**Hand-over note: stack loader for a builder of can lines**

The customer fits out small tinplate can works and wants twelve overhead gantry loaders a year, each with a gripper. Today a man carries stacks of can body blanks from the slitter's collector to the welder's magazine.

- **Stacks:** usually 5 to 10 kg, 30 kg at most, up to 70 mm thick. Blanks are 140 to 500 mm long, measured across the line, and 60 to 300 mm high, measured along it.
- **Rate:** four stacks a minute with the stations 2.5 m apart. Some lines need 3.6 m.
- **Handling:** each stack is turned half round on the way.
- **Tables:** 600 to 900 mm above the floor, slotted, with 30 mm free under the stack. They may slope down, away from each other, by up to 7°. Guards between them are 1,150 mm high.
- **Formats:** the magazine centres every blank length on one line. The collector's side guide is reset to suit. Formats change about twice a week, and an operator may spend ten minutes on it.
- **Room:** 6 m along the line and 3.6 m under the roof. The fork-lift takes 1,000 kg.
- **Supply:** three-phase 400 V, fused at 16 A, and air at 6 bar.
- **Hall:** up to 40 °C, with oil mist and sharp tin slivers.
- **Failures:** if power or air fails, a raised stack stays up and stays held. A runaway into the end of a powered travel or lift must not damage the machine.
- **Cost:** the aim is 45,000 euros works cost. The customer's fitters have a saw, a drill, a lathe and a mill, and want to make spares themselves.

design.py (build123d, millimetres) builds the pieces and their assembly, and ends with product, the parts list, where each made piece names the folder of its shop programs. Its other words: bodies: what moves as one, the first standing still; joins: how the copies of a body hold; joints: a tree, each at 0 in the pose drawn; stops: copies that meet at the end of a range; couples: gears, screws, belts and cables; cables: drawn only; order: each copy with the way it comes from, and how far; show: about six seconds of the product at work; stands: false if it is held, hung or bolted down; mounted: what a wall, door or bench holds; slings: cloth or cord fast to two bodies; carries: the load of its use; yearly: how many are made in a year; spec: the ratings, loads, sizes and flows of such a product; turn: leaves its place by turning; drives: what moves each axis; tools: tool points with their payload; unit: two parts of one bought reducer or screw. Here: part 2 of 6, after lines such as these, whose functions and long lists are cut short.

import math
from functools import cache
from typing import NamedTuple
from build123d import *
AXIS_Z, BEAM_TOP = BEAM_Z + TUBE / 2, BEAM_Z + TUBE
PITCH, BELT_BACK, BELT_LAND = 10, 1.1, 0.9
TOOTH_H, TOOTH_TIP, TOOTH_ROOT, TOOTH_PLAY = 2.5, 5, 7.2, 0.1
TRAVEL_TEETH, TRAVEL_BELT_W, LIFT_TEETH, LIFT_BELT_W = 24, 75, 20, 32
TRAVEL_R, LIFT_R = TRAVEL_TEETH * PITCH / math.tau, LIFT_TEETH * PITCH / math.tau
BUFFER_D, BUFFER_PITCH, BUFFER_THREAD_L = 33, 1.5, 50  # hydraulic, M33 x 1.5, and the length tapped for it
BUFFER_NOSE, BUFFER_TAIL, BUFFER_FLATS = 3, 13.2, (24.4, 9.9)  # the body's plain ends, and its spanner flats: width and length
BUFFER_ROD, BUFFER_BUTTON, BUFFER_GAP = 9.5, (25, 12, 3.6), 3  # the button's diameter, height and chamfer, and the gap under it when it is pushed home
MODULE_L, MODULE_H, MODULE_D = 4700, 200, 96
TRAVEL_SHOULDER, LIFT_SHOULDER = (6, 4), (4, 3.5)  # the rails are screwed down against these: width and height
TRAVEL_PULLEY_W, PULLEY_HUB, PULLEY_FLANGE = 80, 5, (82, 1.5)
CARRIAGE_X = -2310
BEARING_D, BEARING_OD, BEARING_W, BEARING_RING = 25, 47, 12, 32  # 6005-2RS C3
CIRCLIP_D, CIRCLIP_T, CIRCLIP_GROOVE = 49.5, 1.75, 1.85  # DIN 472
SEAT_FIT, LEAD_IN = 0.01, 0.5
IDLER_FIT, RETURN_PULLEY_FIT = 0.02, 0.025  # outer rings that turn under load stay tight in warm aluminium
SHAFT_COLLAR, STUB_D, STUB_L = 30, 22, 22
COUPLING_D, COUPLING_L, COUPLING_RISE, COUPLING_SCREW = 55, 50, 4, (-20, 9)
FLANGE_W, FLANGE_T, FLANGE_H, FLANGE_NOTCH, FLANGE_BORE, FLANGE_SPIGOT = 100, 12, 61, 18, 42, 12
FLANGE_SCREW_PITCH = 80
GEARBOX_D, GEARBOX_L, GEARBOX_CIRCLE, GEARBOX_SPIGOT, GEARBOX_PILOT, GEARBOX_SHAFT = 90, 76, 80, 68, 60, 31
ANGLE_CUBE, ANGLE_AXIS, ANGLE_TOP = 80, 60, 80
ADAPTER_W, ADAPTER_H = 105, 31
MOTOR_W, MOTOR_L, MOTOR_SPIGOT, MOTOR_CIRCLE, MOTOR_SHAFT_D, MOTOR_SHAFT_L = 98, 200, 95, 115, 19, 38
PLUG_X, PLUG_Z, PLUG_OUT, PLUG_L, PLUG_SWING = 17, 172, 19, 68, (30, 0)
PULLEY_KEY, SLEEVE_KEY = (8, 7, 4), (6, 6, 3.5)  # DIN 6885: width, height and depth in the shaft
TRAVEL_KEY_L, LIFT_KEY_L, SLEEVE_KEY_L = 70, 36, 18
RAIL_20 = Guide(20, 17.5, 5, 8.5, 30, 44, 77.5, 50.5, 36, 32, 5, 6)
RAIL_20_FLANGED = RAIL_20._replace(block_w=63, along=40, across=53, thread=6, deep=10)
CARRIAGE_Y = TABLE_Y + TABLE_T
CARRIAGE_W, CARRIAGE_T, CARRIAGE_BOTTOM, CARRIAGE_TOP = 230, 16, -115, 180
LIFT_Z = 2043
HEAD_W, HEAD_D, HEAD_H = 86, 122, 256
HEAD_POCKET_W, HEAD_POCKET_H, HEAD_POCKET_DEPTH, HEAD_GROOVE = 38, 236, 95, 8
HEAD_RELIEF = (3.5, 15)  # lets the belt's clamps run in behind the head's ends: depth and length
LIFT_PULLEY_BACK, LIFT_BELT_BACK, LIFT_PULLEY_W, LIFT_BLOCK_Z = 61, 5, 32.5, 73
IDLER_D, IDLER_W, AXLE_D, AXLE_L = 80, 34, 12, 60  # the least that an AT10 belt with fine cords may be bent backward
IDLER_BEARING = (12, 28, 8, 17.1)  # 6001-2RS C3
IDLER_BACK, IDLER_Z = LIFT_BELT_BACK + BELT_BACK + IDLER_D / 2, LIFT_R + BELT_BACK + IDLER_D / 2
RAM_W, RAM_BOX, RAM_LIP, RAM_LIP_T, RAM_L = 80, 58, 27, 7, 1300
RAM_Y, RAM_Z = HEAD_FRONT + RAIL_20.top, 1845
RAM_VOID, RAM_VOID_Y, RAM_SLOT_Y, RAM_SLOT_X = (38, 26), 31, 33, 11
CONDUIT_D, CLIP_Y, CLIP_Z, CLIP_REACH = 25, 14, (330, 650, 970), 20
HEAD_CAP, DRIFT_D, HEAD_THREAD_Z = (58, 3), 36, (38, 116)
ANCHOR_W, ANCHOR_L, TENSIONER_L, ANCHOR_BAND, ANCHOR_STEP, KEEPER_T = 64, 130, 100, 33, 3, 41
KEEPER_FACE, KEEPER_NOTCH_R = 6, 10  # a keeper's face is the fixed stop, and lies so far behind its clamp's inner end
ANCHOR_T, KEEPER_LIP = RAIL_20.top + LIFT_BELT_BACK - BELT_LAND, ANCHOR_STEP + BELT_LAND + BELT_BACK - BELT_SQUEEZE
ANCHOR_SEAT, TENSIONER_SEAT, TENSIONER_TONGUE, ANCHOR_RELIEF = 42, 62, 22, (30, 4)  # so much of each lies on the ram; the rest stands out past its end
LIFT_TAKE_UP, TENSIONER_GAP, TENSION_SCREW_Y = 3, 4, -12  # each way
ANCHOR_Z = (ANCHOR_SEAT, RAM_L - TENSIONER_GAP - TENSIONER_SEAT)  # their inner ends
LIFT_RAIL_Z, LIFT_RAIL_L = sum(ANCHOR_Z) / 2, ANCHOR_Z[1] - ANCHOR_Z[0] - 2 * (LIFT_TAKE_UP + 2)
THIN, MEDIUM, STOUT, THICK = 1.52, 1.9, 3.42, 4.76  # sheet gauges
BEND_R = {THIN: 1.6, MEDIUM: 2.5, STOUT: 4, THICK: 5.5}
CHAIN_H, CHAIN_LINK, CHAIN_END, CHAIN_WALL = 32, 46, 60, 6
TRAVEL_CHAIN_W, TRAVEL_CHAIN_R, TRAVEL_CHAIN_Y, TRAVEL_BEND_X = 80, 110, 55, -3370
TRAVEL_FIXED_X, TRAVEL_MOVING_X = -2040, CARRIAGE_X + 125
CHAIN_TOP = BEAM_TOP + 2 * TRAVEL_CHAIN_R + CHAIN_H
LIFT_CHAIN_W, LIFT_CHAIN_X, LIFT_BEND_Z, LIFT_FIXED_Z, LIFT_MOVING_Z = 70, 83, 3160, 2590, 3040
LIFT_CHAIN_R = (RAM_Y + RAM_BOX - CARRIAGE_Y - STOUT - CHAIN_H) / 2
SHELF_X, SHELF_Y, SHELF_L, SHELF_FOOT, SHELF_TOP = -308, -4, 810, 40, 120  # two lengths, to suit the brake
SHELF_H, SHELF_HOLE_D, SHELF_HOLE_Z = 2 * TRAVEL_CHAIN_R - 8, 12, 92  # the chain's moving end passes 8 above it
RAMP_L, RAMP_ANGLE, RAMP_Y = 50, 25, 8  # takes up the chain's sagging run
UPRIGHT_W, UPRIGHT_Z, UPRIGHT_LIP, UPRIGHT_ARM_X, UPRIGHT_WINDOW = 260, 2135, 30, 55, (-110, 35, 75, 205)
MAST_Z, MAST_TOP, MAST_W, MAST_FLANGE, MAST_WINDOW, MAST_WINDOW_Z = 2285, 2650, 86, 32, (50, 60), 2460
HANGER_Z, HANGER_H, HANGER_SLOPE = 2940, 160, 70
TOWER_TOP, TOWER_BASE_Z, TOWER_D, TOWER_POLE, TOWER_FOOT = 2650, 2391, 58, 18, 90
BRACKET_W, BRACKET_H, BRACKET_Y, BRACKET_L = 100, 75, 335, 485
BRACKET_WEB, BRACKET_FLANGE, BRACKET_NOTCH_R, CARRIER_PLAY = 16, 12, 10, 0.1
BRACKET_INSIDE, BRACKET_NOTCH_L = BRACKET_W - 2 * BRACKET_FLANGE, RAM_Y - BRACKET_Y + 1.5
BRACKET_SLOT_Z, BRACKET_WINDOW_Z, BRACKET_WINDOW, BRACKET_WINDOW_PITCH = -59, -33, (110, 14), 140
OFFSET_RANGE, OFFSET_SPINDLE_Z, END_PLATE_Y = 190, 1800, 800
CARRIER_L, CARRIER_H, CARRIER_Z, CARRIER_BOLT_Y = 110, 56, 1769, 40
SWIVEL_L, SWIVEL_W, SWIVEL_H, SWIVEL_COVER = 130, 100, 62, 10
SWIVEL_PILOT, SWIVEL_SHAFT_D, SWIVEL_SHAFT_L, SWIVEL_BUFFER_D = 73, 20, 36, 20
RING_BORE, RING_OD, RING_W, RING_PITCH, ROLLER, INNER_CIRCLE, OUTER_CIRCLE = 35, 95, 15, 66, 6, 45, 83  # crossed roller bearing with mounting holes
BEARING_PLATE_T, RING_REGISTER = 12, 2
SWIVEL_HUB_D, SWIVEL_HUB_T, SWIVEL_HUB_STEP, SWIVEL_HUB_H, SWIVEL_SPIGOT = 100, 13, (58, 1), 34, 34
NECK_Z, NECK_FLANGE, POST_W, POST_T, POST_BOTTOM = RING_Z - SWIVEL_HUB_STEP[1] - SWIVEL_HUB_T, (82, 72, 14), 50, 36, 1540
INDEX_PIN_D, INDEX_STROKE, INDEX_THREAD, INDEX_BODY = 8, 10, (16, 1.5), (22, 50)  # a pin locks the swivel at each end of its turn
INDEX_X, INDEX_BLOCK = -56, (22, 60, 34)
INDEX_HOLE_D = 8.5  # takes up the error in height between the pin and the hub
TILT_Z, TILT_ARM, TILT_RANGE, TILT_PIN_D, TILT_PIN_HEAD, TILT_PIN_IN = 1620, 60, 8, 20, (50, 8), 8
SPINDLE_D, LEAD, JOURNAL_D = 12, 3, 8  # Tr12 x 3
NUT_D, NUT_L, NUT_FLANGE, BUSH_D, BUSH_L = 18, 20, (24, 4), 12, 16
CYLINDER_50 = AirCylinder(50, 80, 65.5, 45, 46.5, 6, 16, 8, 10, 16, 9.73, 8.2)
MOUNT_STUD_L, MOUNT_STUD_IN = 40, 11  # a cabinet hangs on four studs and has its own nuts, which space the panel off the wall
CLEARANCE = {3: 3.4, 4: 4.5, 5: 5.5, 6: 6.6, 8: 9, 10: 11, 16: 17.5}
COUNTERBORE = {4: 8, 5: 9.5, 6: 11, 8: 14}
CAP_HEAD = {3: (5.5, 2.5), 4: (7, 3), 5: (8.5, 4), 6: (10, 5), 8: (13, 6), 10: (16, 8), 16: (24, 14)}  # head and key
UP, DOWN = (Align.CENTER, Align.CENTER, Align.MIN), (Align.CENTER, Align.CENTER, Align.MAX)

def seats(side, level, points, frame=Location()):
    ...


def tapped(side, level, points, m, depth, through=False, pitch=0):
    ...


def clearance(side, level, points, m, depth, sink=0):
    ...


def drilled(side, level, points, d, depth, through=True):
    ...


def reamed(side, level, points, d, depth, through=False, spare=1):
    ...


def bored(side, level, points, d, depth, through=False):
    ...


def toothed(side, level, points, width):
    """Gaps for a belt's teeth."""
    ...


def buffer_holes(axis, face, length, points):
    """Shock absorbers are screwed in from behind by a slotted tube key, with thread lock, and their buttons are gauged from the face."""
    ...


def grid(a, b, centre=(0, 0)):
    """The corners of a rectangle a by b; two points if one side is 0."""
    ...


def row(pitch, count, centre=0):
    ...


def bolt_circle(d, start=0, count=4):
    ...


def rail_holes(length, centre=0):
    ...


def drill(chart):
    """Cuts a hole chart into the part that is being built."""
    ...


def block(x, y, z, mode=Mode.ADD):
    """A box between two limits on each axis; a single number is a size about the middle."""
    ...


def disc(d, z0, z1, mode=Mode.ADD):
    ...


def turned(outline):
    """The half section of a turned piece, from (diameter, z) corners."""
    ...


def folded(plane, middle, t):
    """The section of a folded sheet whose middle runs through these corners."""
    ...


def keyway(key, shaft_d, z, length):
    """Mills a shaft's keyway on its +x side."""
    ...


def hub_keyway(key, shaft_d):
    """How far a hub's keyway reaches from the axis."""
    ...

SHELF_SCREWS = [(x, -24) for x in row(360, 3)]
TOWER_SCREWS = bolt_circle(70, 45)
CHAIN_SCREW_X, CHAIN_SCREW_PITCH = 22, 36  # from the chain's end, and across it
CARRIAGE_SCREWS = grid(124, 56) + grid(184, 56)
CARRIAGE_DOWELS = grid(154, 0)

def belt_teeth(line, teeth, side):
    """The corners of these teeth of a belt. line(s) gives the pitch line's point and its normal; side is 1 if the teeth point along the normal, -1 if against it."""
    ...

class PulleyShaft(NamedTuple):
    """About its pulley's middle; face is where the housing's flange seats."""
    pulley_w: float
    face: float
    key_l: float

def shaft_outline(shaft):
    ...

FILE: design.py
def shaft_keyways(shaft):
    return [(PULLEY_KEY, BEARING_D, -PULLEY_HUB / 2, shaft.key_l), (SLEEVE_KEY, STUB_D, shaft.face + COUPLING_RISE + STUB_L / 2, SLEEVE_KEY_L)]


TRAVEL_SHAFT, LIFT_SHAFT = PulleyShaft(TRAVEL_PULLEY_W, MODULE_H / 2, TRAVEL_KEY_L), PulleyShaft(LIFT_PULLEY_W, HEAD_W / 2, LIFT_KEY_L)
FLANGE_FLOOR = COUPLING_RISE - 1
SPIGOT_D = BEARING_OD - 0.03
FLANGE_SCREWS = grid(FLANGE_SCREW_PITCH, FLANGE_SCREW_PITCH)
FLANGE_HOLES = {
    "register": bored("+Z", FLANGE_H, [(0, 0)], GEARBOX_SPIGOT, 5.5),
    "way": drilled("-Z", -FLANGE_SPIGOT, [(0, 0)], FLANGE_BORE, FLANGE_FLOOR + FLANGE_SPIGOT),
    "key way": drilled("+Y", FLANGE_W / 2, [(COUPLING_SCREW[0], COUPLING_RISE + COUPLING_SCREW[1])], 10, FLANGE_W / 2 - 14),  # to the coupling's lower screw
    "screws": clearance("-Z", 0, FLANGE_SCREWS, 6, FLANGE_T),
    "gearbox": clearance("-Z", 0, bolt_circle(GEARBOX_CIRCLE), 6, FLANGE_H, 7),
}
ADAPTER_HOLES = {
    "motor register": bored("+Z", ADAPTER_H, [(0, 0)], MOTOR_SPIGOT, 4),
    "gearbox register": bored("+Z", ADAPTER_H - 4, [(0, 0)], GEARBOX_PILOT, ADAPTER_H - 4, True),
    "gearbox": clearance("+Z", ADAPTER_H - 4, bolt_circle(GEARBOX_CIRCLE), 6, ADAPTER_H - 4, 7),
    "motor": tapped("+Z", ADAPTER_H, bolt_circle(MOTOR_CIRCLE, 45), 8, 16),
}
GEARBOX_OUTPUT_HOLES = {"output": tapped("-Z", 0, bolt_circle(GEARBOX_CIRCLE), 6, 12)}
GEARBOX_HOLES = {**GEARBOX_OUTPUT_HOLES, "input": tapped("+Z", GEARBOX_L, bolt_circle(GEARBOX_CIRCLE), 6, 12)}
ANGLE_GEARBOX_HOLES = {**GEARBOX_OUTPUT_HOLES, "input": tapped("+Y", ANGLE_TOP, [(x, ANGLE_AXIS + z) for x, z in bolt_circle(GEARBOX_CIRCLE)], 6, 12)}
MOTOR_HOLES = {"screws": clearance("+Z", 12, bolt_circle(MOTOR_CIRCLE, 45), 8, 12)}
ANGLE_INPUT = Plane((0, ANGLE_TOP, ANGLE_AXIS), x_dir=(1, 0, 0), z_dir=(0, 1, 0)).location


def pulley_shaft(sizes):
    with BuildPart() as shaft:
        revolve(turned(shaft_outline(sizes)), Axis.Z)
        for slot in shaft_keyways(sizes):
            keyway(*slot)
    return shaft.part


def make_travel_shaft():
    return pulley_shaft(TRAVEL_SHAFT)


def make_lift_shaft():
    return pulley_shaft(LIFT_SHAFT)


@cache
def make_shaft_coupling():
    """Two slit hubs, each drawn shut by its screw, and a preloaded spider between their jaws; drawn as one piece"""
    x, z = COUPLING_SCREW
    with BuildPart() as coupling:
        disc(COUPLING_D, 0, COUPLING_L)
        disc(STUB_D, 0, COUPLING_L, Mode.SUBTRACT)
        chamfer(coupling.edges().filter_by(GeomType.CIRCLE), LEAD_IN)
        block((0, hub_keyway(SLEEVE_KEY, STUB_D)), SLEEVE_KEY[0], (0, COUPLING_L), Mode.SUBTRACT)
        with Locations((0, 0, z), (0, 0, COUPLING_L - z)):
            block((-COUPLING_D / 2, 0), 2, 2 * z, Mode.SUBTRACT)
        with Locations(*seats("+Y", 8, [(x, z), (x, COUPLING_L - z)])):
            disc(COUNTERBORE[6], 0, COUPLING_D, Mode.SUBTRACT)
            add(make_screw("ISO4762", 6, 20))
    return coupling.part


@cache
def make_gearbox_flange():
    with BuildPart() as flange:
        with BuildSketch():
            RectangleRounded(FLANGE_W, FLANGE_W, 4)
        extrude(amount=FLANGE_H)
        with BuildSketch(Plane.XY.offset(FLANGE_T)), GridLocations(FLANGE_W, FLANGE_W, 2, 2):  # room for the screws
            RectangleRounded(2 * FLANGE_NOTCH, 2 * FLANGE_NOTCH, 10)
        extrude(amount=FLANGE_H, mode=Mode.SUBTRACT)
        disc(COUPLING_D + 5, FLANGE_FLOOR, FLANGE_H, Mode.SUBTRACT)
        revolve(turned([(0, 0), (SPIGOT_D, 0), (SPIGOT_D, LEAD_IN - FLANGE_SPIGOT), (SPIGOT_D - 2 * LEAD_IN, -FLANGE_SPIGOT), (0, -FLANGE_SPIGOT)]), Axis.Z)  # centres it, and keeps the bearing down
        drill(FLANGE_HOLES)
    return flange.part


@cache
def make_motor_adapter():
    with BuildPart() as adapter:
        with BuildSketch():
            RectangleRounded(ADAPTER_W, ADAPTER_W, 6)
        extrude(amount=ADAPTER_H)
        drill(ADAPTER_HOLES)
    return adapter.part


def gearbox_output_end():
    """Spigot, and room for the output shaft and its carrier."""
    disc(GEARBOX_SPIGOT - 0.03, -5, 0)
    disc(30.1, -5, 20, Mode.SUBTRACT)
    disc(60.2, 19.9, 38, Mode.SUBTRACT)


def gearbox_input_end():
    """Pilot, and room for the input hub and its gear."""
    disc(GEARBOX_PILOT - 0.03, 0, 4)
    disc(36.1, -38, 4, Mode.SUBTRACT)
    disc(44.2, -38.1, -21.9, Mode.SUBTRACT)


def make_gearbox_housing():
    with BuildPart() as housing:
        disc(GEARBOX_D, 0, GEARBOX_L)
        chamfer(housing.edges().filter_by(GeomType.CIRCLE), 1)
        gearbox_output_end()
        with Locations((0, 0, GEARBOX_L)):
            gearbox_input_end()
        drill(GEARBOX_HOLES)
    return housing.part


def make_angle_gearbox_housing():
    with BuildPart() as housing:
        block(ANGLE_CUBE, ANGLE_CUBE, (ANGLE_AXIS - ANGLE_CUBE / 2, ANGLE_AXIS + ANGLE_CUBE / 2))
        chamfer(housing.edges().filter_by(Axis.Z), 12)
        disc(GEARBOX_D, 0, ANGLE_AXIS - ANGLE_CUBE / 2)
        with Locations(ANGLE_INPUT):
            disc(GEARBOX_D, -25, 0)
            disc(66, -55, 0)
            disc(GEARBOX_PILOT - 0.03, 0, 4)
            disc(36.1, -60, 4, Mode.SUBTRACT)
            disc(44.2, -66.1, -49.9, Mode.SUBTRACT)
        gearbox_output_end()
        drill(ANGLE_GEARBOX_HOLES)
    return housing.part


@cache
def make_gearbox_output():
    with BuildPart() as shaft:
        revolve(turned([(0, -GEARBOX_SHAFT), (STUB_D - 1, -GEARBOX_SHAFT), (STUB_D, 0.5 - GEARBOX_SHAFT), (STUB_D, -5.5), (30, -5.5), (30, 20), (60, 20), (60, 37.9), (0, 37.9)]), Axis.Z)
        block((0, hub_keyway(SLEEVE_KEY, STUB_D) - 0.3), SLEEVE_KEY[0], (2 - GEARBOX_SHAFT, -9))
    return shaft.part


def input_hub(gear_z):
    bottom = ADAPTER_H - MOTOR_SHAFT_L - 2
    with BuildPart() as hub:
        revolve(turned([(0, gear_z - 16), (44, gear_z - 16), (44, gear_z), (36, gear_z), (36, ADAPTER_H - 10), (MOTOR_SHAFT_D, ADAPTER_H - 10), (MOTOR_SHAFT_D, bottom), (0, bottom)]), Axis.Z)
        block((0, hub_keyway(SLEEVE_KEY, MOTOR_SHAFT_D)), SLEEVE_KEY[0], (bottom, ADAPTER_H), Mode.SUBTRACT)
    return hub.part


def make_gearbox_input():
    return input_hub(-22)


def make_angle_gearbox_input():
    return input_hub(-50)


@cache
def make_motor_stator():
    with BuildPart() as motor:
        with BuildSketch():
            RectangleRounded(MOTOR_W, MOTOR_W, 6)
        extrude(amount=MOTOR_L)
        with BuildSketch(Plane.XY.offset(MOTOR_HOLES["screws"].level)), PolarLocations(MOTOR_CIRCLE / 2 + 6, 4, 45):  # room for the screws
            Circle(15)
        extrude(amount=MOTOR_L, mode=Mode.SUBTRACT)
        with BuildSketch(Plane.XY.offset(20)), PolarLocations(MOTOR_W / 2, 4), GridLocations(1, 14, 1, 4):  # cooling grooves
            Rectangle(3, 5)
        extrude(amount=130, mode=Mode.SUBTRACT)
        disc(MOTOR_SPIGOT - 0.03, -3, 0)
        disc(70, MOTOR_L, MOTOR_L + 4)
        disc(20.1, -3, 160, Mode.SUBTRACT)
        disc(57, 19.9, 140.1, Mode.SUBTRACT)
        drill(MOTOR_HOLES)
    return motor.part


@cache
def make_motor_rotor():
    with BuildPart() as rotor:
        revolve(turned([(0, -MOTOR_SHAFT_L), (MOTOR_SHAFT_D - 1, -MOTOR_SHAFT_L), (MOTOR_SHAFT_D, 0.5 - MOTOR_SHAFT_L), (MOTOR_SHAFT_D, -3), (20, -3), (20, 20), (56, 20), (56, 140), (20, 140), (20, 158), (0, 158)]), Axis.Z)
        block((0, hub_keyway(SLEEVE_KEY, MOTOR_SHAFT_D) - 0.3), SLEEVE_KEY[0], (3 - MOTOR_SHAFT_L, -12))
    return rotor.part


def plug_axes(swing):
    return [Location((x, -MOTOR_W / 2 - PLUG_OUT, PLUG_Z), (0, -swing, 0)) for x in row(2 * PLUG_X, 2)]


def motor_plugs(swing):
    """Two angled M23 plugs, for power and encoder, which swivel on their common foot."""
    with BuildPart() as plugs:
        block(2 * PLUG_X + 30, (-MOTOR_W / 2, -MOTOR_W / 2 - 5), (PLUG_Z - 14, PLUG_Z + 14))
        with Locations(*plug_axes(swing)):
            block(28, 2 * PLUG_OUT - 6, 26)
            disc(26, -55, 0)
            disc(20, -PLUG_L, 0)
    return plugs.part


def make_travel_motor_plugs():
    return motor_plugs(PLUG_SWING[0])


def make_lift_motor_plugs():
    return motor_plugs(PLUG_SWING[1])


# ================================================================ standard parts
def hex_socket(key, z, depth):
    with BuildSketch(Plane.XY.offset(z)) as socket:
        RegularPolygon(key / 2, 6, major_radius=False)
    extrude(socket.sketch, amount=-depth, mode=Mode.SUBTRACT)


@cache
def make_screw(standard, m, length):
    head, key = CAP_HEAD[m]
    with BuildPart() as screw:
        disc(m, -length, 0)
        if standard == "ISO4762":
            disc(head, 0, m)
            hex_socket(key, m, 0.55 * m)
        elif standard == "ISO10642":
            Cone(m / 2, 1.12 * m, 0.62 * m, align=DOWN)
            hex_socket(0.63 * m, 0, 0.45 * m)
        elif standard == "ISO7380":
            Cone(0.95 * m, 0.5 * m, 0.55 * m, align=UP)
            hex_socket(key - 0.5, 0.55 * m, 0.33 * m)
        elif standard == "ISO4026":
            hex_socket(m / 2, 0, 0.45 * m)
        else:
            with BuildSketch():
                RegularPolygon(head / 2, 6, major_radius=False)
            extrude(amount=0.64 * m)
    return screw.part


@cache
def make_ring(bore, outside, length):
    """Washers, shims, spacers and bushes."""
    with BuildPart() as ring:
        disc(outside, 0, length)
        disc(bore, 0, length, Mode.SUBTRACT)
    return ring.part


@cache
def make_nut(bore, flats, height):
    with BuildPart() as nut:
        with BuildSketch():
            RegularPolygon(flats / 2, 6, major_radius=False)
            Circle(bore / 2, mode=Mode.SUBTRACT)
        extrude(amount=height)
    return nut.part


@cache
def make_nylon_nut():
    with BuildPart() as nut:
        add(make_nut(6, 10, 5.2))
        revolve(turned([(6, 5.2), (9.4, 5.2), (8, 7), (6, 7)]), Axis.Z)
    return nut.part


@cache
def make_clinch_nut():
    with BuildPart() as nut:
        revolve(turned([(6, -0.9), (8.7, -0.9), (8.7, 0), (11, 0), (11, 4), (6, 4)]), Axis.Z)
    return nut.part


@cache
def make_dowel(d, length):
    with BuildPart() as dowel:
        disc(d, 0, length)
        chamfer(dowel.edges().filter_by(GeomType.CIRCLE), d / 10)
    return dowel.part


@cache
def make_mount_stud():
    with BuildPart() as rod:
        disc(10, -MOUNT_STUD_L, 0)
    return rod.part


@cache
def make_key(key, length):
    with BuildPart() as bar:
        with BuildSketch(Plane.YZ):
            SlotOverall(length, key[0], rotation=90)
        extrude(amount=key[1])
    return bar.part


def ball_track(width, ring, play=0):
    """The section of a deep groove bearing's balls."""
    with BuildSketch(Plane.XZ) as balls, Locations((ring / 2 + width / 8, width / 2)):
        Circle(width / 4 + play)
    return balls.sketch


@cache
def make_inner_ring(bore, outside, width, ring):
    with BuildPart() as race:
        disc(ring, 0, width)
        disc(bore, 0, width, Mode.SUBTRACT)
        revolve(ball_track(width, ring, 0.03), Axis.Z, mode=Mode.SUBTRACT)
    return race.part


@cache
def make_outer_ring(bore, outside, width, ring):
    """With the balls and the two seals."""
    seal = outside - (ring - bore)
    with BuildPart() as race:
        revolve(turned([(ring + 0.1, 0.3), (seal, 0.3), (seal, 0), (outside, 0), (outside, width), (seal, width), (seal, width - 0.3), (ring + 0.1, width - 0.3)]), Axis.Z)
        revolve(ball_track(width, ring), Axis.Z)
    return race.part


def make_circlip():
    with BuildPart() as clip:
        with BuildSketch():
            Circle(CIRCLIP_D / 2)
            with Locations((0.8, 0)):
                Circle(CIRCLIP_D / 2 - 3.6, mode=Mode.SUBTRACT)
            with PolarLocations(CIRCLIP_D / 2 - 3.6, 2, -17, 68):  # the eyes for the pliers
                Circle(3)
                Circle(1.25, mode=Mode.SUBTRACT)
            Rectangle(CIRCLIP_D, 7, align=(Align.MIN, Align.CENTER), mode=Mode.SUBTRACT)
        extrude(amount=-CIRCLIP_T)
    return clip.part


@cache
def make_buffer(size):
    """A shock absorber, drawn in one piece with its rod out"""
    with BuildPart() as buffer:
        disc(BUFFER_D - 2 * BUFFER_PITCH, -size.body, 0)
        disc(BUFFER_D, BUFFER_TAIL - size.body, -BUFFER_NOSE)
        for side in (-1, 1):
            block(BUFFER_D, (side * BUFFER_FLATS[0] / 2, side * BUFFER_D), (-size.body, BUFFER_FLATS[1] - size.body), Mode.SUBTRACT)
        disc(BUFFER_ROD, 0, size.reach)
        disc(BUFFER_BUTTON[0], size.reach - BUFFER_BUTTON[1], size.reach)
        chamfer(buffer.edges().group_by(Axis.Z)[-1], BUFFER_BUTTON[2])
    return buffer.part


def rail_section(guide, play=0):
    w, n, h = guide.width / 2 + play, 0.365 * guide.width + play, guide.height
    with BuildSketch(Plane.YZ) as section:
        Polygon((0, 0), (w, 0), (w, 0.45 * h), (n, 0.58 * h), (n, 0.68 * h), (w, 0.8 * h), (w, h + play), (0, h + play), align=None)
        mirror(about=Plane.YZ)
    return section.sketch


def rail_chart(guide, length):
    return {"screws": clearance("+Z", guide.height, [(x, 0) for x in rail_holes(length)], guide.screw, guide.height, guide.sink)._replace(d=guide.screw + 1)}


def block_chart(guide):
    return {"load": tapped("+Z", guide.top, grid(guide.along, guide.across), guide.thread, guide.deep)}


@cache
def make_rail(guide, length):
    with BuildPart() as rail:
        extrude(rail_section(guide), amount=length / 2, both=True)
        drill(rail_chart(guide, length))
    return rail.part


@cache
def make_runner_block(guide):
    body, gap = 2.1 * guide.width, 0.23 * guide.width
    with BuildPart() as runner:
        block(guide.block_l, body - 1.5, (gap, guide.top - 1.5))  # end caps with wipers
        block(guide.steel_l, min(body, guide.block_w), (gap, guide.top))
        block(guide.steel_l, guide.block_w, (guide.top - 12, guide.top))
        extrude(rail_section(guide, 0.1), amount=guide.block_l, both=True, mode=Mode.SUBTRACT)
        drill({name: holes._replace(through=True) for name, holes in block_chart(guide).items()})
    return runner.part


# ================================================================ carriage and lift
HEAD_SCREWS, HEAD_DOWELS, UPRIGHT_SCREWS = grid(60, 226), grid(0, 210), grid(190, 36, (0, 35))
HEAD_RISE = LIFT_Z - AXIS_Z
CARRIAGE_HOLES = {
    "table": clearance("+Y", CARRIAGE_T, CARRIAGE_SCREWS, 8, CARRIAGE_T, 8.5),
    "dowels": reamed("+Y", CARRIAGE_T, [CARRIAGE_DOWELS[0], (0, HEAD_RISE + HEAD_DOWELS[0][1])], 8, CARRIAGE_T, True),
    "head": clearance("-Y", 0, [(x, HEAD_RISE + z) for x, z in HEAD_SCREWS], 8, CARRIAGE_T, 8.5),
    "upright": tapped("-Y", 0, [(x, UPRIGHT_Z - AXIS_Z + z) for x, z in UPRIGHT_SCREWS], 6, CARRIAGE_T, True),
}
LIFT_BEARING_Z = -LIFT_PULLEY_W / 2 - PULLEY_HUB - BEARING_W
IDLERS = grid(0, 2 * IDLER_Z, (-IDLER_BACK, 0))
HEAD_WALL = (HEAD_W - HEAD_POCKET_W) / 2
LIFT_BLOCK_SCREWS = [p for at in grid(0, 2 * LIFT_BLOCK_Z) for p in grid(RAIL_20_FLANGED.across, RAIL_20_FLANGED.along, at)]
HEAD_HOLES = {
    "bearings": bored("-X", -HEAD_W / 2, [(-LIFT_PULLEY_BACK, 0)], BEARING_OD, HEAD_W / 2 - LIFT_BEARING_Z),
    "drift": drilled("+X", HEAD_W / 2, [(-LIFT_PULLEY_BACK, 0)], DRIFT_D, HEAD_W / 2 + LIFT_BEARING_Z),
    "spare threads": tapped("+X", HEAD_W / 2, [p for z in HEAD_THREAD_Z for p in grid(0, 2 * z, (-LIFT_PULLEY_BACK, 0))], 8, 12),
    "flange": tapped("-X", -HEAD_W / 2, grid(FLANGE_SCREW_PITCH, FLANGE_SCREW_PITCH, (-LIFT_PULLEY_BACK, 0)), 6, 15),
    "axle threads": tapped("-X", -HEAD_W / 2, IDLERS, 10, HEAD_WALL, True),
    "axles": reamed("+X", HEAD_W / 2, IDLERS, AXLE_D, HEAD_WALL, True)._replace(sink_d=19, sink=2.5),
    "blocks": clearance("-Y", -HEAD_D, LIFT_BLOCK_SCREWS, 6, HEAD_D / 2 + 1, HEAD_D / 2),
    "blocks, front half": clearance("+Y", 0, LIFT_BLOCK_SCREWS, 6, HEAD_D / 2),
    "carriage": tapped("-Y", -HEAD_D, HEAD_SCREWS, 8, 20),
    "dowels": reamed("-Y", -HEAD_D, HEAD_DOWELS, 8, 10),
}
IDLER_SEAT = IDLER_BEARING[1] - IDLER_FIT
IDLER_OUTLINE = [(IDLER_SEAT + 1, 0), (IDLER_D - 1, 0), (IDLER_D, 0.5), (IDLER_D, IDLER_W - 0.5), (IDLER_D - 1, IDLER_W), (IDLER_SEAT + 1, IDLER_W), (IDLER_SEAT, IDLER_W - 0.5), (IDLER_SEAT, IDLER_W - IDLER_BEARING[2]),
                 (24, IDLER_W - IDLER_BEARING[2]), (24, IDLER_BEARING[2]), (IDLER_SEAT, IDLER_BEARING[2]), (IDLER_SEAT, 0.5)]
RAM_END_SCREWS, ANCHOR_SCREW_X = grid(54, 26, (0, 33)), 24
# In the belt's clamps z runs outward from the inner end.
ANCHOR_SCREWS, TENSIONER_SCREWS, ANCHOR_KEEPER_SCREWS, TENSIONER_KEEPER_SCREWS = [[(x, z) for x in row(2 * ANCHOR_SCREW_X, 2) for z in along] for along in ((11, 33), (11, 49), (22, 70, 118), (30, 88))]
RAM_DOWEL_Z, ANCHOR_DOWEL, TENSIONER_DOWEL, DOWEL_IN_RAM, ANCHOR_DOWEL_L = 21, (ANCHOR_SCREW_X, 94), (ANCHOR_SCREW_X, 72), 10, 24
HANGER_SCREWS = grid(56, 50, (0, HANGER_H - 45))
RAM_HOLES = {
    "rail": tapped("-Y", 0, [(0, z) for z in rail_holes(LIFT_RAIL_L, LIFT_RAIL_Z)], 5, 13),
    "anchors": tapped("-Y", 0, [(x, ANCHOR_Z[0] - z) for x, z in ANCHOR_SCREWS] + [(x, ANCHOR_Z[1] + z) for x, z in TENSIONER_SCREWS], 6, 11),
    "dowel": reamed("-Y", 0, [(0, ANCHOR_Z[0] - RAM_DOWEL_Z)], 8, DOWEL_IN_RAM, spare=0.4),
    "hanger": tapped("+Y", RAM_BOX, [(x, HANGER_Z - RAM_Z + z) for x, z in HANGER_SCREWS], 6, 14),
    "clips": tapped("+X", RAM_W / 2, [(CLIP_Y, z) for z in CLIP_Z], 5, 11),
    "top": tapped("+Z", RAM_L, RAM_END_SCREWS, 8, 22),
    "foot": tapped("-Z", 0, RAM_END_SCREWS, 8, 24),
}
RAM_CAP_HOLES = {"screws": clearance("+Z", THICK, RAM_END_SCREWS, 8, THICK), "tension": clearance("+Z", THICK, [(0, TENSION_SCREW_Y)], 6, THICK)}
IDLER_PATH_R = IDLER_D / 2 + BELT_BACK
OMEGA = (LIFT_R * math.pi / 2, LIFT_PULLEY_BACK - IDLER_BACK, IDLER_PATH_R * math.pi / 2)  # the belt from the pulley's crown to the ram
ANCHOR_TOOTH = (IDLER_Z - sum(OMEGA) - (LIFT_Z - RAM_Z - ANCHOR_Z[0])) % PITCH
ANCHOR_TEETH = [[ANCHOR_TOOTH + k * PITCH for k in range(-1, length // PITCH - 1)] for length in (ANCHOR_L, TENSIONER_L)]  # twelve whole teeth carry the ram
LIFT_BELT_TEETH = [round((abs(RAM_Z + z - LIFT_Z) + teeth[-1] - IDLER_Z + sum(OMEGA)) / PITCH) for z, teeth in zip(ANCHOR_Z, ANCHOR_TEETH)]  # below and above the pulley's crown
ANCHOR_SIDE, ANCHOR_SINK = ANCHOR_T - ANCHOR_STEP, 15.5
TENSIONER_WASHER = (6.4, 12, 1.6)  # ISO 7089; it bridges the slot under each lock screw
TENSIONER_SINK_W, TENSIONER_SINK = TENSIONER_WASHER[1] + 0.5, ANCHOR_SINK + TENSIONER_WASHER[2]
TONGUE_SIDE = ANCHOR_SIDE - TENSIONER_TONGUE
ANCHOR_HOLES = {
    "teeth": toothed("-Y", -ANCHOR_T, [(0, z) for z in ANCHOR_TEETH[0]], ANCHOR_BAND),
    "ram": clearance("-Y", -ANCHOR_SIDE, ANCHOR_SCREWS, 6, ANCHOR_SIDE, ANCHOR_SINK),
    "ram dowel": reamed("+Y", -ANCHOR_RELIEF[1], [(0, RAM_DOWEL_Z)], 8, ANCHOR_DOWEL_L - DOWEL_IN_RAM - ANCHOR_RELIEF[1] + 1),
    "keeper": tapped("-Y", -ANCHOR_SIDE, ANCHOR_KEEPER_SCREWS, 5, 13),
    "keeper dowel": reamed("-Y", -ANCHOR_SIDE, [ANCHOR_DOWEL], 8, TONGUE_SIDE),
}
TENSIONER_HOLES = {
    "teeth": toothed("-Y", -ANCHOR_T, [(0, z) for z in ANCHOR_TEETH[1]], ANCHOR_BAND),
    "keeper": tapped("-Y", -ANCHOR_SIDE, TENSIONER_KEEPER_SCREWS, 5, 13),
    "keeper dowel": reamed("-Y", -ANCHOR_SIDE, [TENSIONER_DOWEL], 8, TONGUE_SIDE, True),
    "tension": tapped("+Z", TENSIONER_SEAT, [(0, TENSION_SCREW_Y)], 6, 16),
}
KEEPER_HOLES = [
    {"screws": clearance("-Y", -KEEPER_T, points, 5, KEEPER_T + KEEPER_LIP, 7), "dowel": reamed("+Y", KEEPER_LIP, [dowel], 8, 16), **buffer_holes("Z", KEEPER_FACE, length - KEEPER_FACE, [(0, -KEEPER_T / 2)])}
    for length, points, dowel in ((ANCHOR_L, ANCHOR_KEEPER_SCREWS, ANCHOR_DOWEL), (TENSIONER_L, TENSIONER_KEEPER_SCREWS, TENSIONER_DOWEL))
]


def make_carriage_plate():
    with BuildPart() as plate:
        with BuildSketch(Plane.XZ):
            with Locations((0, (CARRIAGE_TOP + CARRIAGE_BOTTOM) / 2)):
                RectangleRounded(CARRIAGE_W, CARRIAGE_TOP - CARRIAGE_BOTTOM, 8)
            with Locations(Location(CARRIAGE_DOWELS[1]), Location((0, HEAD_RISE + HEAD_DOWELS[1][1]), 90)):  # the second dowel of each pair lies in a slot
                SlotOverall(10, 8.02, mode=Mode.SUBTRACT)
        extrude(amount=-CARRIAGE_T)
        drill(CARRIAGE_HOLES)
    return plate.part


def make_lift_head():
    with BuildPart() as head:
        block(HEAD_W, (-HEAD_D, 0), HEAD_H)
        with BuildSketch(Plane.XZ):  # room for the pulley and the idlers
            RectangleRounded(HEAD_POCKET_W, HEAD_POCKET_H, 10)
        extrude(amount=HEAD_POCKET_DEPTH, mode=Mode.SUBTRACT)
        block(HEAD_POCKET_W, (-HEAD_GROOVE, 0), HEAD_H, Mode.SUBTRACT)  # the belt runs behind the runner blocks
        with BuildSketch(Plane.YZ):
            Polygon((0, HEAD_H / 2 - HEAD_RELIEF[1]), (0, HEAD_H / 2), (-HEAD_RELIEF[0], HEAD_H / 2), align=None)
            mirror(about=Plane.XZ)
        extrude(amount=HEAD_W / 2, both=True, mode=Mode.SUBTRACT)
        drill(HEAD_HOLES)
    return head.part


def make_head_cap():
    with BuildPart() as cap:
        revolve(turned([(0, -8), (DRIFT_D - 1, -8), (DRIFT_D + 0.8, -6), (DRIFT_D + 0.8, 0), (HEAD_CAP[0], 0), (HEAD_CAP[0] - 4, HEAD_CAP[1]), (0, HEAD_CAP[1])]), Axis.Z)
    return cap.part


@cache
def make_idler():
    with BuildPart() as idler:
        revolve(turned(IDLER_OUTLINE), Axis.Z)
    return idler.part


@cache
def make_idler_axle():
    with BuildPart() as axle:
        revolve(turned([(0, -16), (10, -16), (10, -3), (7.9, -3), (7.9, 0), (AXLE_D - 0.01, 0), (AXLE_D - 0.01, AXLE_L), (18, AXLE_L), (18, AXLE_L + 8), (0, AXLE_L + 8)]), Axis.Z)
        hex_socket(6, AXLE_L + 8, 5)
    return axle.part

def make_ram():
    with BuildPart() as ram:
        with BuildSketch():
            with Locations((0, (RAM_BOX - RAM_LIP) / 2)):
                RectangleRounded(RAM_W, RAM_BOX + RAM_LIP, 3)
            with Locations((0, -RAM_LIP)):
                RectangleRounded(RAM_W - 2 * RAM_LIP_T, 2 * RAM_LIP, 1, mode=Mode.SUBTRACT)
            with Locations((RAIL_20.width / 2, 0)):  # the rail's shoulder
                Rectangle(*LIFT_SHOULDER, align=(Align.MIN, Align.MAX))
            with Locations((0, RAM_VOID_Y)):
                RectangleRounded(*RAM_VOID, 4, mode=Mode.SUBTRACT)
            with Locations(*[Location((x, RAM_BOX), 90) for x in row(2 * RAM_SLOT_X, 2)], Location((RAM_W / 2, RAM_SLOT_Y)), Location((-RAM_W / 2, RAM_SLOT_Y), 180)):  # T-slots
                Rectangle(6, 6.2, mode=Mode.SUBTRACT)
                with Locations((-4.5, 0)):
                    RectangleRounded(4, 11, 1, mode=Mode.SUBTRACT)
        extrude(amount=RAM_L)
        drill(RAM_HOLES)
    return ram.part


def make_ram_cap():
    reach = TENSIONER_TONGUE - 2
    with BuildPart() as cap:
        with BuildSketch(), Locations((0, (RAM_BOX - reach) / 2)):
            RectangleRounded(RAM_W, RAM_BOX + reach, 4)
        extrude(amount=THICK)
        drill(RAM_CAP_HOLES)
    return cap.part


def belt_seat(length):
    block(ANCHOR_W, (-ANCHOR_SIDE, 0), (0, length))
    block(ANCHOR_BAND, (-ANCHOR_T, 0), (0, length))
    block(ANCHOR_RELIEF[0], (-ANCHOR_RELIEF[1], 0), (0, length), Mode.SUBTRACT)  # clears the rail's shoulder


def lock_slots(width, face, depth, points=TENSIONER_SCREWS):
    """Room for the tensioner's take-up at its lock screws."""
    with BuildSketch(Plane.XZ.offset(face)) as slots, Locations(*points):
        SlotCenterToCenter(2 * LIFT_TAKE_UP, width, rotation=90)
    extrude(slots.sketch, amount=-depth, mode=Mode.SUBTRACT)


def make_belt_anchor():
    with BuildPart() as anchor:
        belt_seat(ANCHOR_L)
        drill(ANCHOR_HOLES)
    return anchor.part


def make_belt_tensioner():
    """A screw through the ram's cap draws it up; then its four screws, reached through the keeper, lock it in their slots."""
    with BuildPart() as tensioner:
        belt_seat(TENSIONER_L)
        block(ANCHOR_W, (-TENSIONER_TONGUE, 0), (TENSIONER_SEAT, TENSIONER_L), Mode.SUBTRACT)  # its tongue passes the cap
        lock_slots(TENSIONER_SINK_W, ANCHOR_SIDE, TENSIONER_SINK)
        lock_slots(CLEARANCE[6], ANCHOR_SIDE, ANCHOR_SIDE)
        drill(TENSIONER_HOLES)
    return tensioner.part


def keeper_block(length):
    """Its lips seat on the metal beside the belt, whose back it squeezes at y = 0; a dowel takes the shock absorber's force."""
    block(ANCHOR_W, (-KEEPER_T, KEEPER_LIP), (KEEPER_FACE, length))
    block(ANCHOR_BAND + 0.2, (0, KEEPER_LIP), (0, length), Mode.SUBTRACT)


def make_belt_keeper():
    with BuildPart() as keeper:
        keeper_block(ANCHOR_L)
        drill(KEEPER_HOLES[0])
    return keeper.part


def make_tensioner_keeper():
    x, z = TENSIONER_SCREWS[0]
    with BuildPart() as keeper:
        keeper_block(TENSIONER_L)
        with BuildSketch(Plane.XZ):  # the two lock screws next to its face lie in open notches
            with Locations((x + COUNTERBORE[6] / 2, z + LIFT_TAKE_UP + KEEPER_NOTCH_R)):
                RectangleRounded(ANCHOR_W, ANCHOR_W, KEEPER_NOTCH_R, align=(Align.MAX, Align.MAX))
            mirror(about=Plane.YZ)
        extrude(amount=KEEPER_T, both=True, mode=Mode.SUBTRACT)
        lock_slots(COUNTERBORE[6], KEEPER_T, KEEPER_T + KEEPER_LIP, TENSIONER_SCREWS[1::2])
        drill(KEEPER_HOLES[1])
    return keeper.part


@cache
def lift_belt():
    """The whole belt, in the head's y and z, about its front face."""
    def line(s):
        up, s = math.copysign(1, s), abs(s)
        if s < OMEGA[0]:
            normal = Vector(math.cos(s / LIFT_R), -math.sin(s / LIFT_R))
            point = Vector(-LIFT_PULLEY_BACK, 0) - normal * LIFT_R
        elif s < OMEGA[0] + OMEGA[1]:
            point, normal = Vector(s - OMEGA[0] - LIFT_PULLEY_BACK, LIFT_R), Vector(0, -1)
        else:
            turn = min(s - OMEGA[0] - OMEGA[1], OMEGA[2]) / IDLER_PATH_R
            normal = Vector(math.sin(turn), -math.cos(turn))
            point = Vector(-IDLER_BACK, IDLER_Z + max(s - sum(OMEGA), 0)) + normal * IDLER_PATH_R
        return Vector(point.X, up * point.Y), Vector(normal.X, up * normal.Y)

    def back(s):
        point, normal = line(s)
        return point - normal * BELT_BACK

    low, high = LIFT_BELT_TEETH
    teeth = belt_teeth(line, range(-low, high + 1), 1)
    a, b, c = OMEGA[0], OMEGA[0] + OMEGA[1], sum(OMEGA)
    with BuildPart() as belt:
        with BuildSketch(Plane.YZ):
            with BuildLine():
                Polyline(back(-c), back(-low * PITCH - TOOTH_ROOT / 2), *teeth, back(high * PITCH + TOOTH_ROOT / 2), back(c))
                for side in (-1, 1):
                    ThreePointArc(back(side * c), back(side * (b + c) / 2), back(side * b))
                    Line(back(side * b), back(side * a))
                ThreePointArc(back(-a), back(0), back(a))
            make_face()
        extrude(amount=LIFT_BELT_W / 2, both=True)
    return belt.part


def stretch_of_belt(y, z):
    """The one belt is drawn by what it moves with: its loop stays in the head while its two runs ride with the ram"""
    with BuildPart() as stretch:
        add(lift_belt())
        block(LIFT_BELT_W, y, z, Mode.INTERSECT)
    return stretch.part


def make_belt_loop():
    return stretch_of_belt((-HEAD_D, -LIFT_BELT_BACK - BELT_BACK), HEAD_H)


def make_belt_run(way):
    return stretch_of_belt((-LIFT_BELT_BACK - BELT_BACK, 0), (0, way * RAM_L))


@cache
def make_conduit_clip():
    with BuildPart() as clip:
        with BuildSketch(Plane.XZ):
            with Locations((CLIP_REACH, CONDUIT_D / 2 + 2)):
                Circle(CONDUIT_D / 2 + 2)
                Circle(CONDUIT_D / 2 + 0.2, mode=Mode.SUBTRACT)
            Polygon((-7, 0), (CLIP_REACH, 0), (CLIP_REACH, 1.7), (-7, 1.7), align=None)
        extrude(amount=7, both=True)
        disc(CLEARANCE[5], 0, 2, Mode.SUBTRACT)
    return clip.part


# ================================================================ energy chains and their sheet metal
def chain_screws(radius, ends):
    """On the end plates of a chain that bends about the origin toward -x; its legs end at ends, the first below."""
    return [clearance(side, way * (radius + CHAIN_H / 2 - CHAIN_WALL), grid(0, CHAIN_SCREW_PITCH, (end - CHAIN_SCREW_X, 0)), 6, CHAIN_WALL) for side, way, end in zip(("+Z", "-Z"), (-1, 1), ends)]


def energy_chain(width, radius, ends):
    legs = [Location((x, way * radius)) for way, end in zip((-1, 1), ends) for x in range(CHAIN_LINK // 2, int(end) - CHAIN_END - 8, CHAIN_LINK)]
    count = round(math.pi * radius / CHAIN_LINK)
    links = legs + [Location((0, 0), 180 * (k + 0.5) / count) * Location((0, radius)) for k in range(count)]
    with BuildPart() as chain:
        with BuildSketch(Plane.XZ.offset(CHAIN_WALL - width / 2)):
            with Locations(*links), Locations(*grid(0, CHAIN_H - 6)):  # crossbars
                Rectangle(CHAIN_LINK / 2, 3)
            with Locations(*[(end - CHAIN_END / 2, way * (radius + (CHAIN_H - CHAIN_WALL) / 2)) for way, end in zip((-1, 1), ends)]):
                Rectangle(CHAIN_END, CHAIN_WALL)
        extrude(amount=width - 2 * CHAIN_WALL, clean=False)
        drill(dict(enumerate(chain_screws(radius, ends))))
        with BuildSketch(Plane.XZ.offset(-width / 2), Plane.XZ.offset(width / 2 - CHAIN_WALL)):  # the two rows of side links
            Circle(radius + CHAIN_H / 2)
            Circle(radius - CHAIN_H / 2, mode=Mode.SUBTRACT)
            Rectangle(2 * radius, 4 * radius, align=(Align.MIN, Align.CENTER), mode=Mode.SUBTRACT)
            for way, end in zip((-1, 1), ends):
                with Locations((end / 2, way * radius)):
                    Rectangle(end, CHAIN_H)
            with Locations(*links), Locations(*grid(0, CHAIN_H, (CHAIN_LINK / 2 - 3, 0))):
                Rectangle(4, 14, mode=Mode.SUBTRACT)
        extrude(amount=CHAIN_WALL, clean=False)
    return chain.part


TRAVEL_CHAIN = (TRAVEL_CHAIN_R, (TRAVEL_FIXED_X - TRAVEL_BEND_X, TRAVEL_MOVING_X - TRAVEL_BEND_X))
LIFT_CHAIN = (LIFT_CHAIN_R, (LIFT_BEND_Z - LIFT_FIXED_Z, LIFT_BEND_Z - LIFT_MOVING_Z))
UPRIGHT_H = CHAIN_TOP + STOUT - UPRIGHT_Z
MAST_SCREWS = grid(CHAIN_SCREW_PITCH, 36, (0, 35))
SHELF_HOLES = [
    {"screws": drilled("+Z", MEDIUM, [(x, y - SHELF_Y) for x, y in SHELF_SCREWS], 7, MEDIUM), "web": drilled("+Y", MEDIUM / 2, [(x, SHELF_HOLE_Z) for x in along], SHELF_HOLE_D, MEDIUM)}
    for along in ((-95, 30), (-240,))
]
UPRIGHT_HOLES = {
    "carriage": clearance("-Y", -STOUT, UPRIGHT_SCREWS, 6, STOUT),
    "mast": clearance("-Y", -STOUT, [(LIFT_CHAIN_X + x, MAST_Z - UPRIGHT_Z + z) for x, z in MAST_SCREWS], 6, STOUT),
    "chain": clearance("+Z", UPRIGHT_H, grid(0, CHAIN_SCREW_PITCH, (TRAVEL_MOVING_X - CARRIAGE_X - CHAIN_SCREW_X, TRAVEL_CHAIN_Y - CARRIAGE_Y)), 6, STOUT),
}
MAST_HOLES = {"screws": clearance("-Y", 0, MAST_SCREWS + grid(CHAIN_SCREW_PITCH, 0, (0, LIFT_FIXED_Z + CHAIN_SCREW_X - MAST_Z)), 6, STOUT)}
HANGER_HOLES = {
    "ram": clearance("+Y", STOUT, HANGER_SCREWS, 6, STOUT),
    "chain": clearance("+Y", STOUT, grid(CHAIN_SCREW_PITCH, 0, (LIFT_CHAIN_X, LIFT_MOVING_Z + CHAIN_SCREW_X - HANGER_Z)), 6, STOUT),
}


def make_travel_chain():
    return energy_chain(TRAVEL_CHAIN_W, *TRAVEL_CHAIN)


def make_lift_chain():
    return energy_chain(LIFT_CHAIN_W, *LIFT_CHAIN)


def shelf_section():
    t = MEDIUM
    extrude(folded(Plane.YZ, [(-SHELF_FOOT, t / 2), (0, t / 2), (0, SHELF_H - t / 2), (SHELF_TOP, SHELF_H - t / 2)], t), amount=SHELF_L / 2 - 0.25, both=True)


def make_chain_shelf():
    with BuildPart() as shelf:
        shelf_section()
        drill(SHELF_HOLES[0])
    return shelf.part


def make_entry_shelf():
    knee, under = -SHELF_L / 2 - 6, SHELF_H - MEDIUM
    with BuildPart() as shelf:
        shelf_section()
        block((knee, 0), (RAMP_Y, SHELF_TOP), (under, SHELF_H))
        revolve(shelf.faces().sort_by(Axis.X)[0], Axis((knee, 0, under - BEND_R[MEDIUM]), (0, -1, 0)), RAMP_ANGLE)
        extrude(shelf.faces().sort_by(Axis.X)[0], RAMP_L)
        drill(SHELF_HOLES[1])
    return shelf.part


def make_chain_upright():
    t, reach = STOUT, CARRIAGE_Y - TRAVEL_CHAIN_Y + TRAVEL_CHAIN_W / 2
    x0, x1, z0, z1 = UPRIGHT_WINDOW
    with BuildPart() as upright:
        extrude(folded(Plane.YZ, [(-t / 2, 0), (-t / 2, UPRIGHT_H - t / 2), (-reach, UPRIGHT_H - t / 2)], t), amount=UPRIGHT_W / 2, both=True)
        with BuildSketch(Plane.XY.offset(UPRIGHT_H)), Locations((UPRIGHT_ARM_X, -UPRIGHT_LIP)):  # leaves a lip, and the arm that tows the chain
            RectangleRounded(UPRIGHT_W, 2 * reach, 12, align=(Align.MAX, Align.MAX))
        extrude(amount=-t, mode=Mode.SUBTRACT)
        with BuildSketch(Plane.XZ), Locations(((x0 + x1) / 2, (z0 + z1) / 2)):
            RectangleRounded(x1 - x0, z1 - z0, 15)
        extrude(amount=t, mode=Mode.SUBTRACT)
        drill(UPRIGHT_HOLES)
    return upright.part


def make_chain_mast():
    t, side = STOUT, (MAST_W - STOUT) / 2
    with BuildPart() as mast:
        extrude(folded(Plane.XY, [(-side, MAST_FLANGE), (-side, t / 2), (side, t / 2), (side, MAST_FLANGE)], t), amount=MAST_TOP - MAST_Z, dir=(0, 0, 1))
        with BuildSketch(Plane.XZ), Locations((0, MAST_WINDOW_Z - MAST_Z)):  # the lift chain's cables come through here
            RectangleRounded(*MAST_WINDOW, 20)
        extrude(amount=-t, mode=Mode.SUBTRACT)
        drill(MAST_HOLES)
    return mast.part


def make_chain_hanger():
    edge = LIFT_CHAIN_X + LIFT_CHAIN_W / 2
    with BuildPart() as hanger:
        with BuildSketch(Plane.XZ) as outline:
            Polygon((-RAM_W / 2, 0), (edge - HANGER_SLOPE, 0), (edge, HANGER_SLOPE), (edge, HANGER_H), (-RAM_W / 2, HANGER_H), align=None)
            fillet(outline.vertices(), 6)
        extrude(amount=-STOUT)
        drill(HANGER_HOLES)
    return hanger.part


TOWER_HOLES = {"screws": clearance("+Z", 8, TOWER_SCREWS, 5, 8)}
TOWER_LAMP_Z = TOWER_BASE_Z + 34 - BEAM_TOP


def make_tower_pole():
    base = TOWER_BASE_Z - BEAM_TOP
    with BuildPart() as pole:
        revolve(turned([(12, 0), (TOWER_FOOT, 0), (TOWER_FOOT, 8), (30, 8), (26, 24), (TOWER_POLE, 24), (TOWER_POLE, base), (TOWER_D + 14, base), (TOWER_D + 14, base + 14), (TOWER_D, TOWER_LAMP_Z), (12, TOWER_LAMP_Z)]), Axis.Z)
        drill(TOWER_HOLES)
    return pole.part


def make_tower_lamps():
    height = TOWER_TOP - BEAM_TOP - TOWER_LAMP_Z
    with BuildPart() as lamps:
        disc(TOWER_D, 0, height)
        fillet(lamps.edges().group_by(Axis.Z)[-1], 8)
        for z in row(height / 4, 3, height / 2):  # seams between the four lamps
            revolve(turned([(TOWER_D - 3, z - 1), (TOWER_D, z - 1), (TOWER_D, z + 1), (TOWER_D - 3, z + 1)]), Axis.Z, mode=Mode.SUBTRACT)
    return lamps.part


# ================================================================ wrist
BRACKET_RAM_SCREWS = [(x, RAM_Y - BRACKET_Y + y) for x, y in RAM_END_SCREWS]
VALVE_AT, VALVE_W, VALVE_H, VALVE_SCREWS = (77, -50), 50, 56, grid(34, 0)
END_PLATE_W, END_PLATE_H, END_PLATE_SCREWS = BRACKET_INSIDE - 0.1, 54, grid(0, 30)
END_PLATE_AT = (END_PLATE_Y + BUSH_L / 2 - BRACKET_Y, OFFSET_SPINDLE_Z - RAM_Z)
BRACKET_HOLES = {
    "ram": clearance("+Z", 0, BRACKET_RAM_SCREWS, 8, BRACKET_WEB),
    "valves": clearance("-X", -BRACKET_W / 2, [(VALVE_AT[0] + y, VALVE_AT[1]) for y, _ in VALVE_SCREWS], 4, BRACKET_FLANGE),
    **{f"end plate {side}": clearance(side, way * BRACKET_W / 2, [(END_PLATE_AT[0], END_PLATE_AT[1] + z) for _, z in END_PLATE_SCREWS], 6, BRACKET_FLANGE) for side, way in (("+X", 1), ("-X", -1))},
}
END_PLATE_HOLES = {
    "bush": reamed("+Y", BUSH_L / 2, [(0, 0)], BUSH_D, BUSH_L, True),
    **{side: tapped(side, way * END_PLATE_W / 2, END_PLATE_SCREWS, 6, 15) for side, way in (("+X", 1), ("-X", -1))},
}
CARRIER_W, SWIVEL_SCREWS, NECK_SCREWS = BRACKET_INSIDE - CARRIER_PLAY, grid(56, 40), grid(66, 40)
CARRIER_HOLES = {
    "nut": bored("+Y", CARRIER_L / 2, [(0, OFFSET_SPINDLE_Z - CARRIER_Z)], NUT_D, NUT_L + 1),
    "spindle": drilled("-Y", -CARRIER_L / 2, [(0, OFFSET_SPINDLE_Z - CARRIER_Z)], SPINDLE_D + 1, CARRIER_L - NUT_L),
    "swivel": clearance("+Z", CARRIER_H, SWIVEL_SCREWS, 8, CARRIER_H, 9),
    **{side: tapped(side, way * CARRIER_W / 2, grid(2 * CARRIER_BOLT_Y, 0, (0, RAM_Z + BRACKET_SLOT_Z - CARRIER_Z)), 10, 22) for side, way in (("+X", 1), ("-X", -1))},
}
SWIVEL_PORTS = grid(50, 0, (0, -SWIVEL_H / 2))
BEARING_PLATE_SCREWS, INDEX_SCREWS = grid(80, 90), grid(0, 40, (INDEX_X - INDEX_BLOCK[0] / 2, 0))
SWIVEL_HOLES = {
    "screws": tapped("+Z", 0, SWIVEL_SCREWS, 8, 15),
    "plate": tapped("-Z", -SWIVEL_H, BEARING_PLATE_SCREWS, 8, 15),
    "air": tapped("+X", SWIVEL_W / 2, SWIVEL_PORTS, CYLINDER_50.port, 8, pitch=0.907),
}
BEARING_PLATE_HOLES = {
    "register": bored("-Z", 0, [(0, 0)], RING_OD, RING_REGISTER),
    "pilot": bored("-Z", RING_REGISTER, [(0, 0)], SWIVEL_PILOT, BEARING_PLATE_T - RING_REGISTER, True),
    "ring": tapped("-Z", RING_REGISTER, bolt_circle(OUTER_CIRCLE, 0, 8), 4, BEARING_PLATE_T - RING_REGISTER, True),
    "screws": clearance("-Z", 0, BEARING_PLATE_SCREWS, 8, BEARING_PLATE_T),
    "index block": tapped("-Z", 0, INDEX_SCREWS, 8, BEARING_PLATE_T, True),
}
INDEX_Z = NECK_Z + SWIVEL_HUB_T / 2 - (CARRIER_Z - SWIVEL_H - BEARING_PLATE_T)
INDEX_BLOCK_HOLES = {
    "cylinder": tapped("-X", INDEX_X - INDEX_BLOCK[0], [(0, INDEX_Z)], INDEX_THREAD[0], INDEX_BLOCK[0], True, INDEX_THREAD[1]),
    "screws": clearance("-Z", -INDEX_BLOCK[2], INDEX_SCREWS, 8, INDEX_BLOCK[2]),
}
INDEX_HOLES = {side: reamed(side, way * SWIVEL_HUB_D / 2, [(0, SWIVEL_HUB_T / 2)], INDEX_HOLE_D, INDEX_STROKE, spare=0.4) for side, way in (("+X", 1), ("-X", -1))}
OUTER_RING_HOLES = {"screws": clearance("-Z", 0, bolt_circle(OUTER_CIRCLE, 0, 8), 4, RING_W, 4.4)}
INNER_RING_HOLES = {"screws": tapped("-Z", 0, bolt_circle(INNER_CIRCLE, 0, 8), 4, RING_W, True)}
RING_SEAT, SWIVEL_HUB_BORE = SWIVEL_HUB_T + SWIVEL_HUB_STEP[1], SWIVEL_SHAFT_D + 0.03
SWIVEL_HUB_OUTLINE = [
    (SWIVEL_HUB_BORE + 1, -3), (SWIVEL_SPIGOT - 1, -3), (SWIVEL_SPIGOT - 0.03, -2.5), (SWIVEL_SPIGOT - 0.03, 0), (SWIVEL_HUB_D - 1, 0), (SWIVEL_HUB_D, 0.5), (SWIVEL_HUB_D, SWIVEL_HUB_T - 0.5), (SWIVEL_HUB_D - 1, SWIVEL_HUB_T),
    (SWIVEL_HUB_STEP[0], SWIVEL_HUB_T), (SWIVEL_HUB_STEP[0], RING_SEAT), (RING_BORE - 0.02, RING_SEAT), (RING_BORE - 0.02, SWIVEL_HUB_H - 0.5), (RING_BORE - 1, SWIVEL_HUB_H),
    (SWIVEL_HUB_BORE + 1, SWIVEL_HUB_H), (SWIVEL_HUB_BORE, SWIVEL_HUB_H - 0.5), (SWIVEL_HUB_BORE, -2.5),
]
SWIVEL_HUB_HOLES = {"ring": clearance("-Z", 0, bolt_circle(INNER_CIRCLE, 0, 8), 4, RING_SEAT, 5), "neck": tapped("-Z", 0, NECK_SCREWS, 8, SWIVEL_HUB_T, True)}
TILT_DROP = TILT_Z - NECK_Z
NECK_HOLES = {
    "register": bored("+Z", 0, [(0, 0)], SWIVEL_SPIGOT, 4),
    "screws": clearance("+Z", 0, NECK_SCREWS, 8, NECK_FLANGE[2]),
    "pin": bored("+Y", 0, [(0, TILT_DROP)], TILT_PIN_D, TILT_PIN_IN),
    "pin screw": clearance("-Y", -POST_T, [(0, TILT_DROP)], 8, POST_T - TILT_PIN_IN),
    "clamp": tapped("-Y", -POST_T, [(0, TILT_DROP - TILT_ARM)], 10, POST_T, True),
}
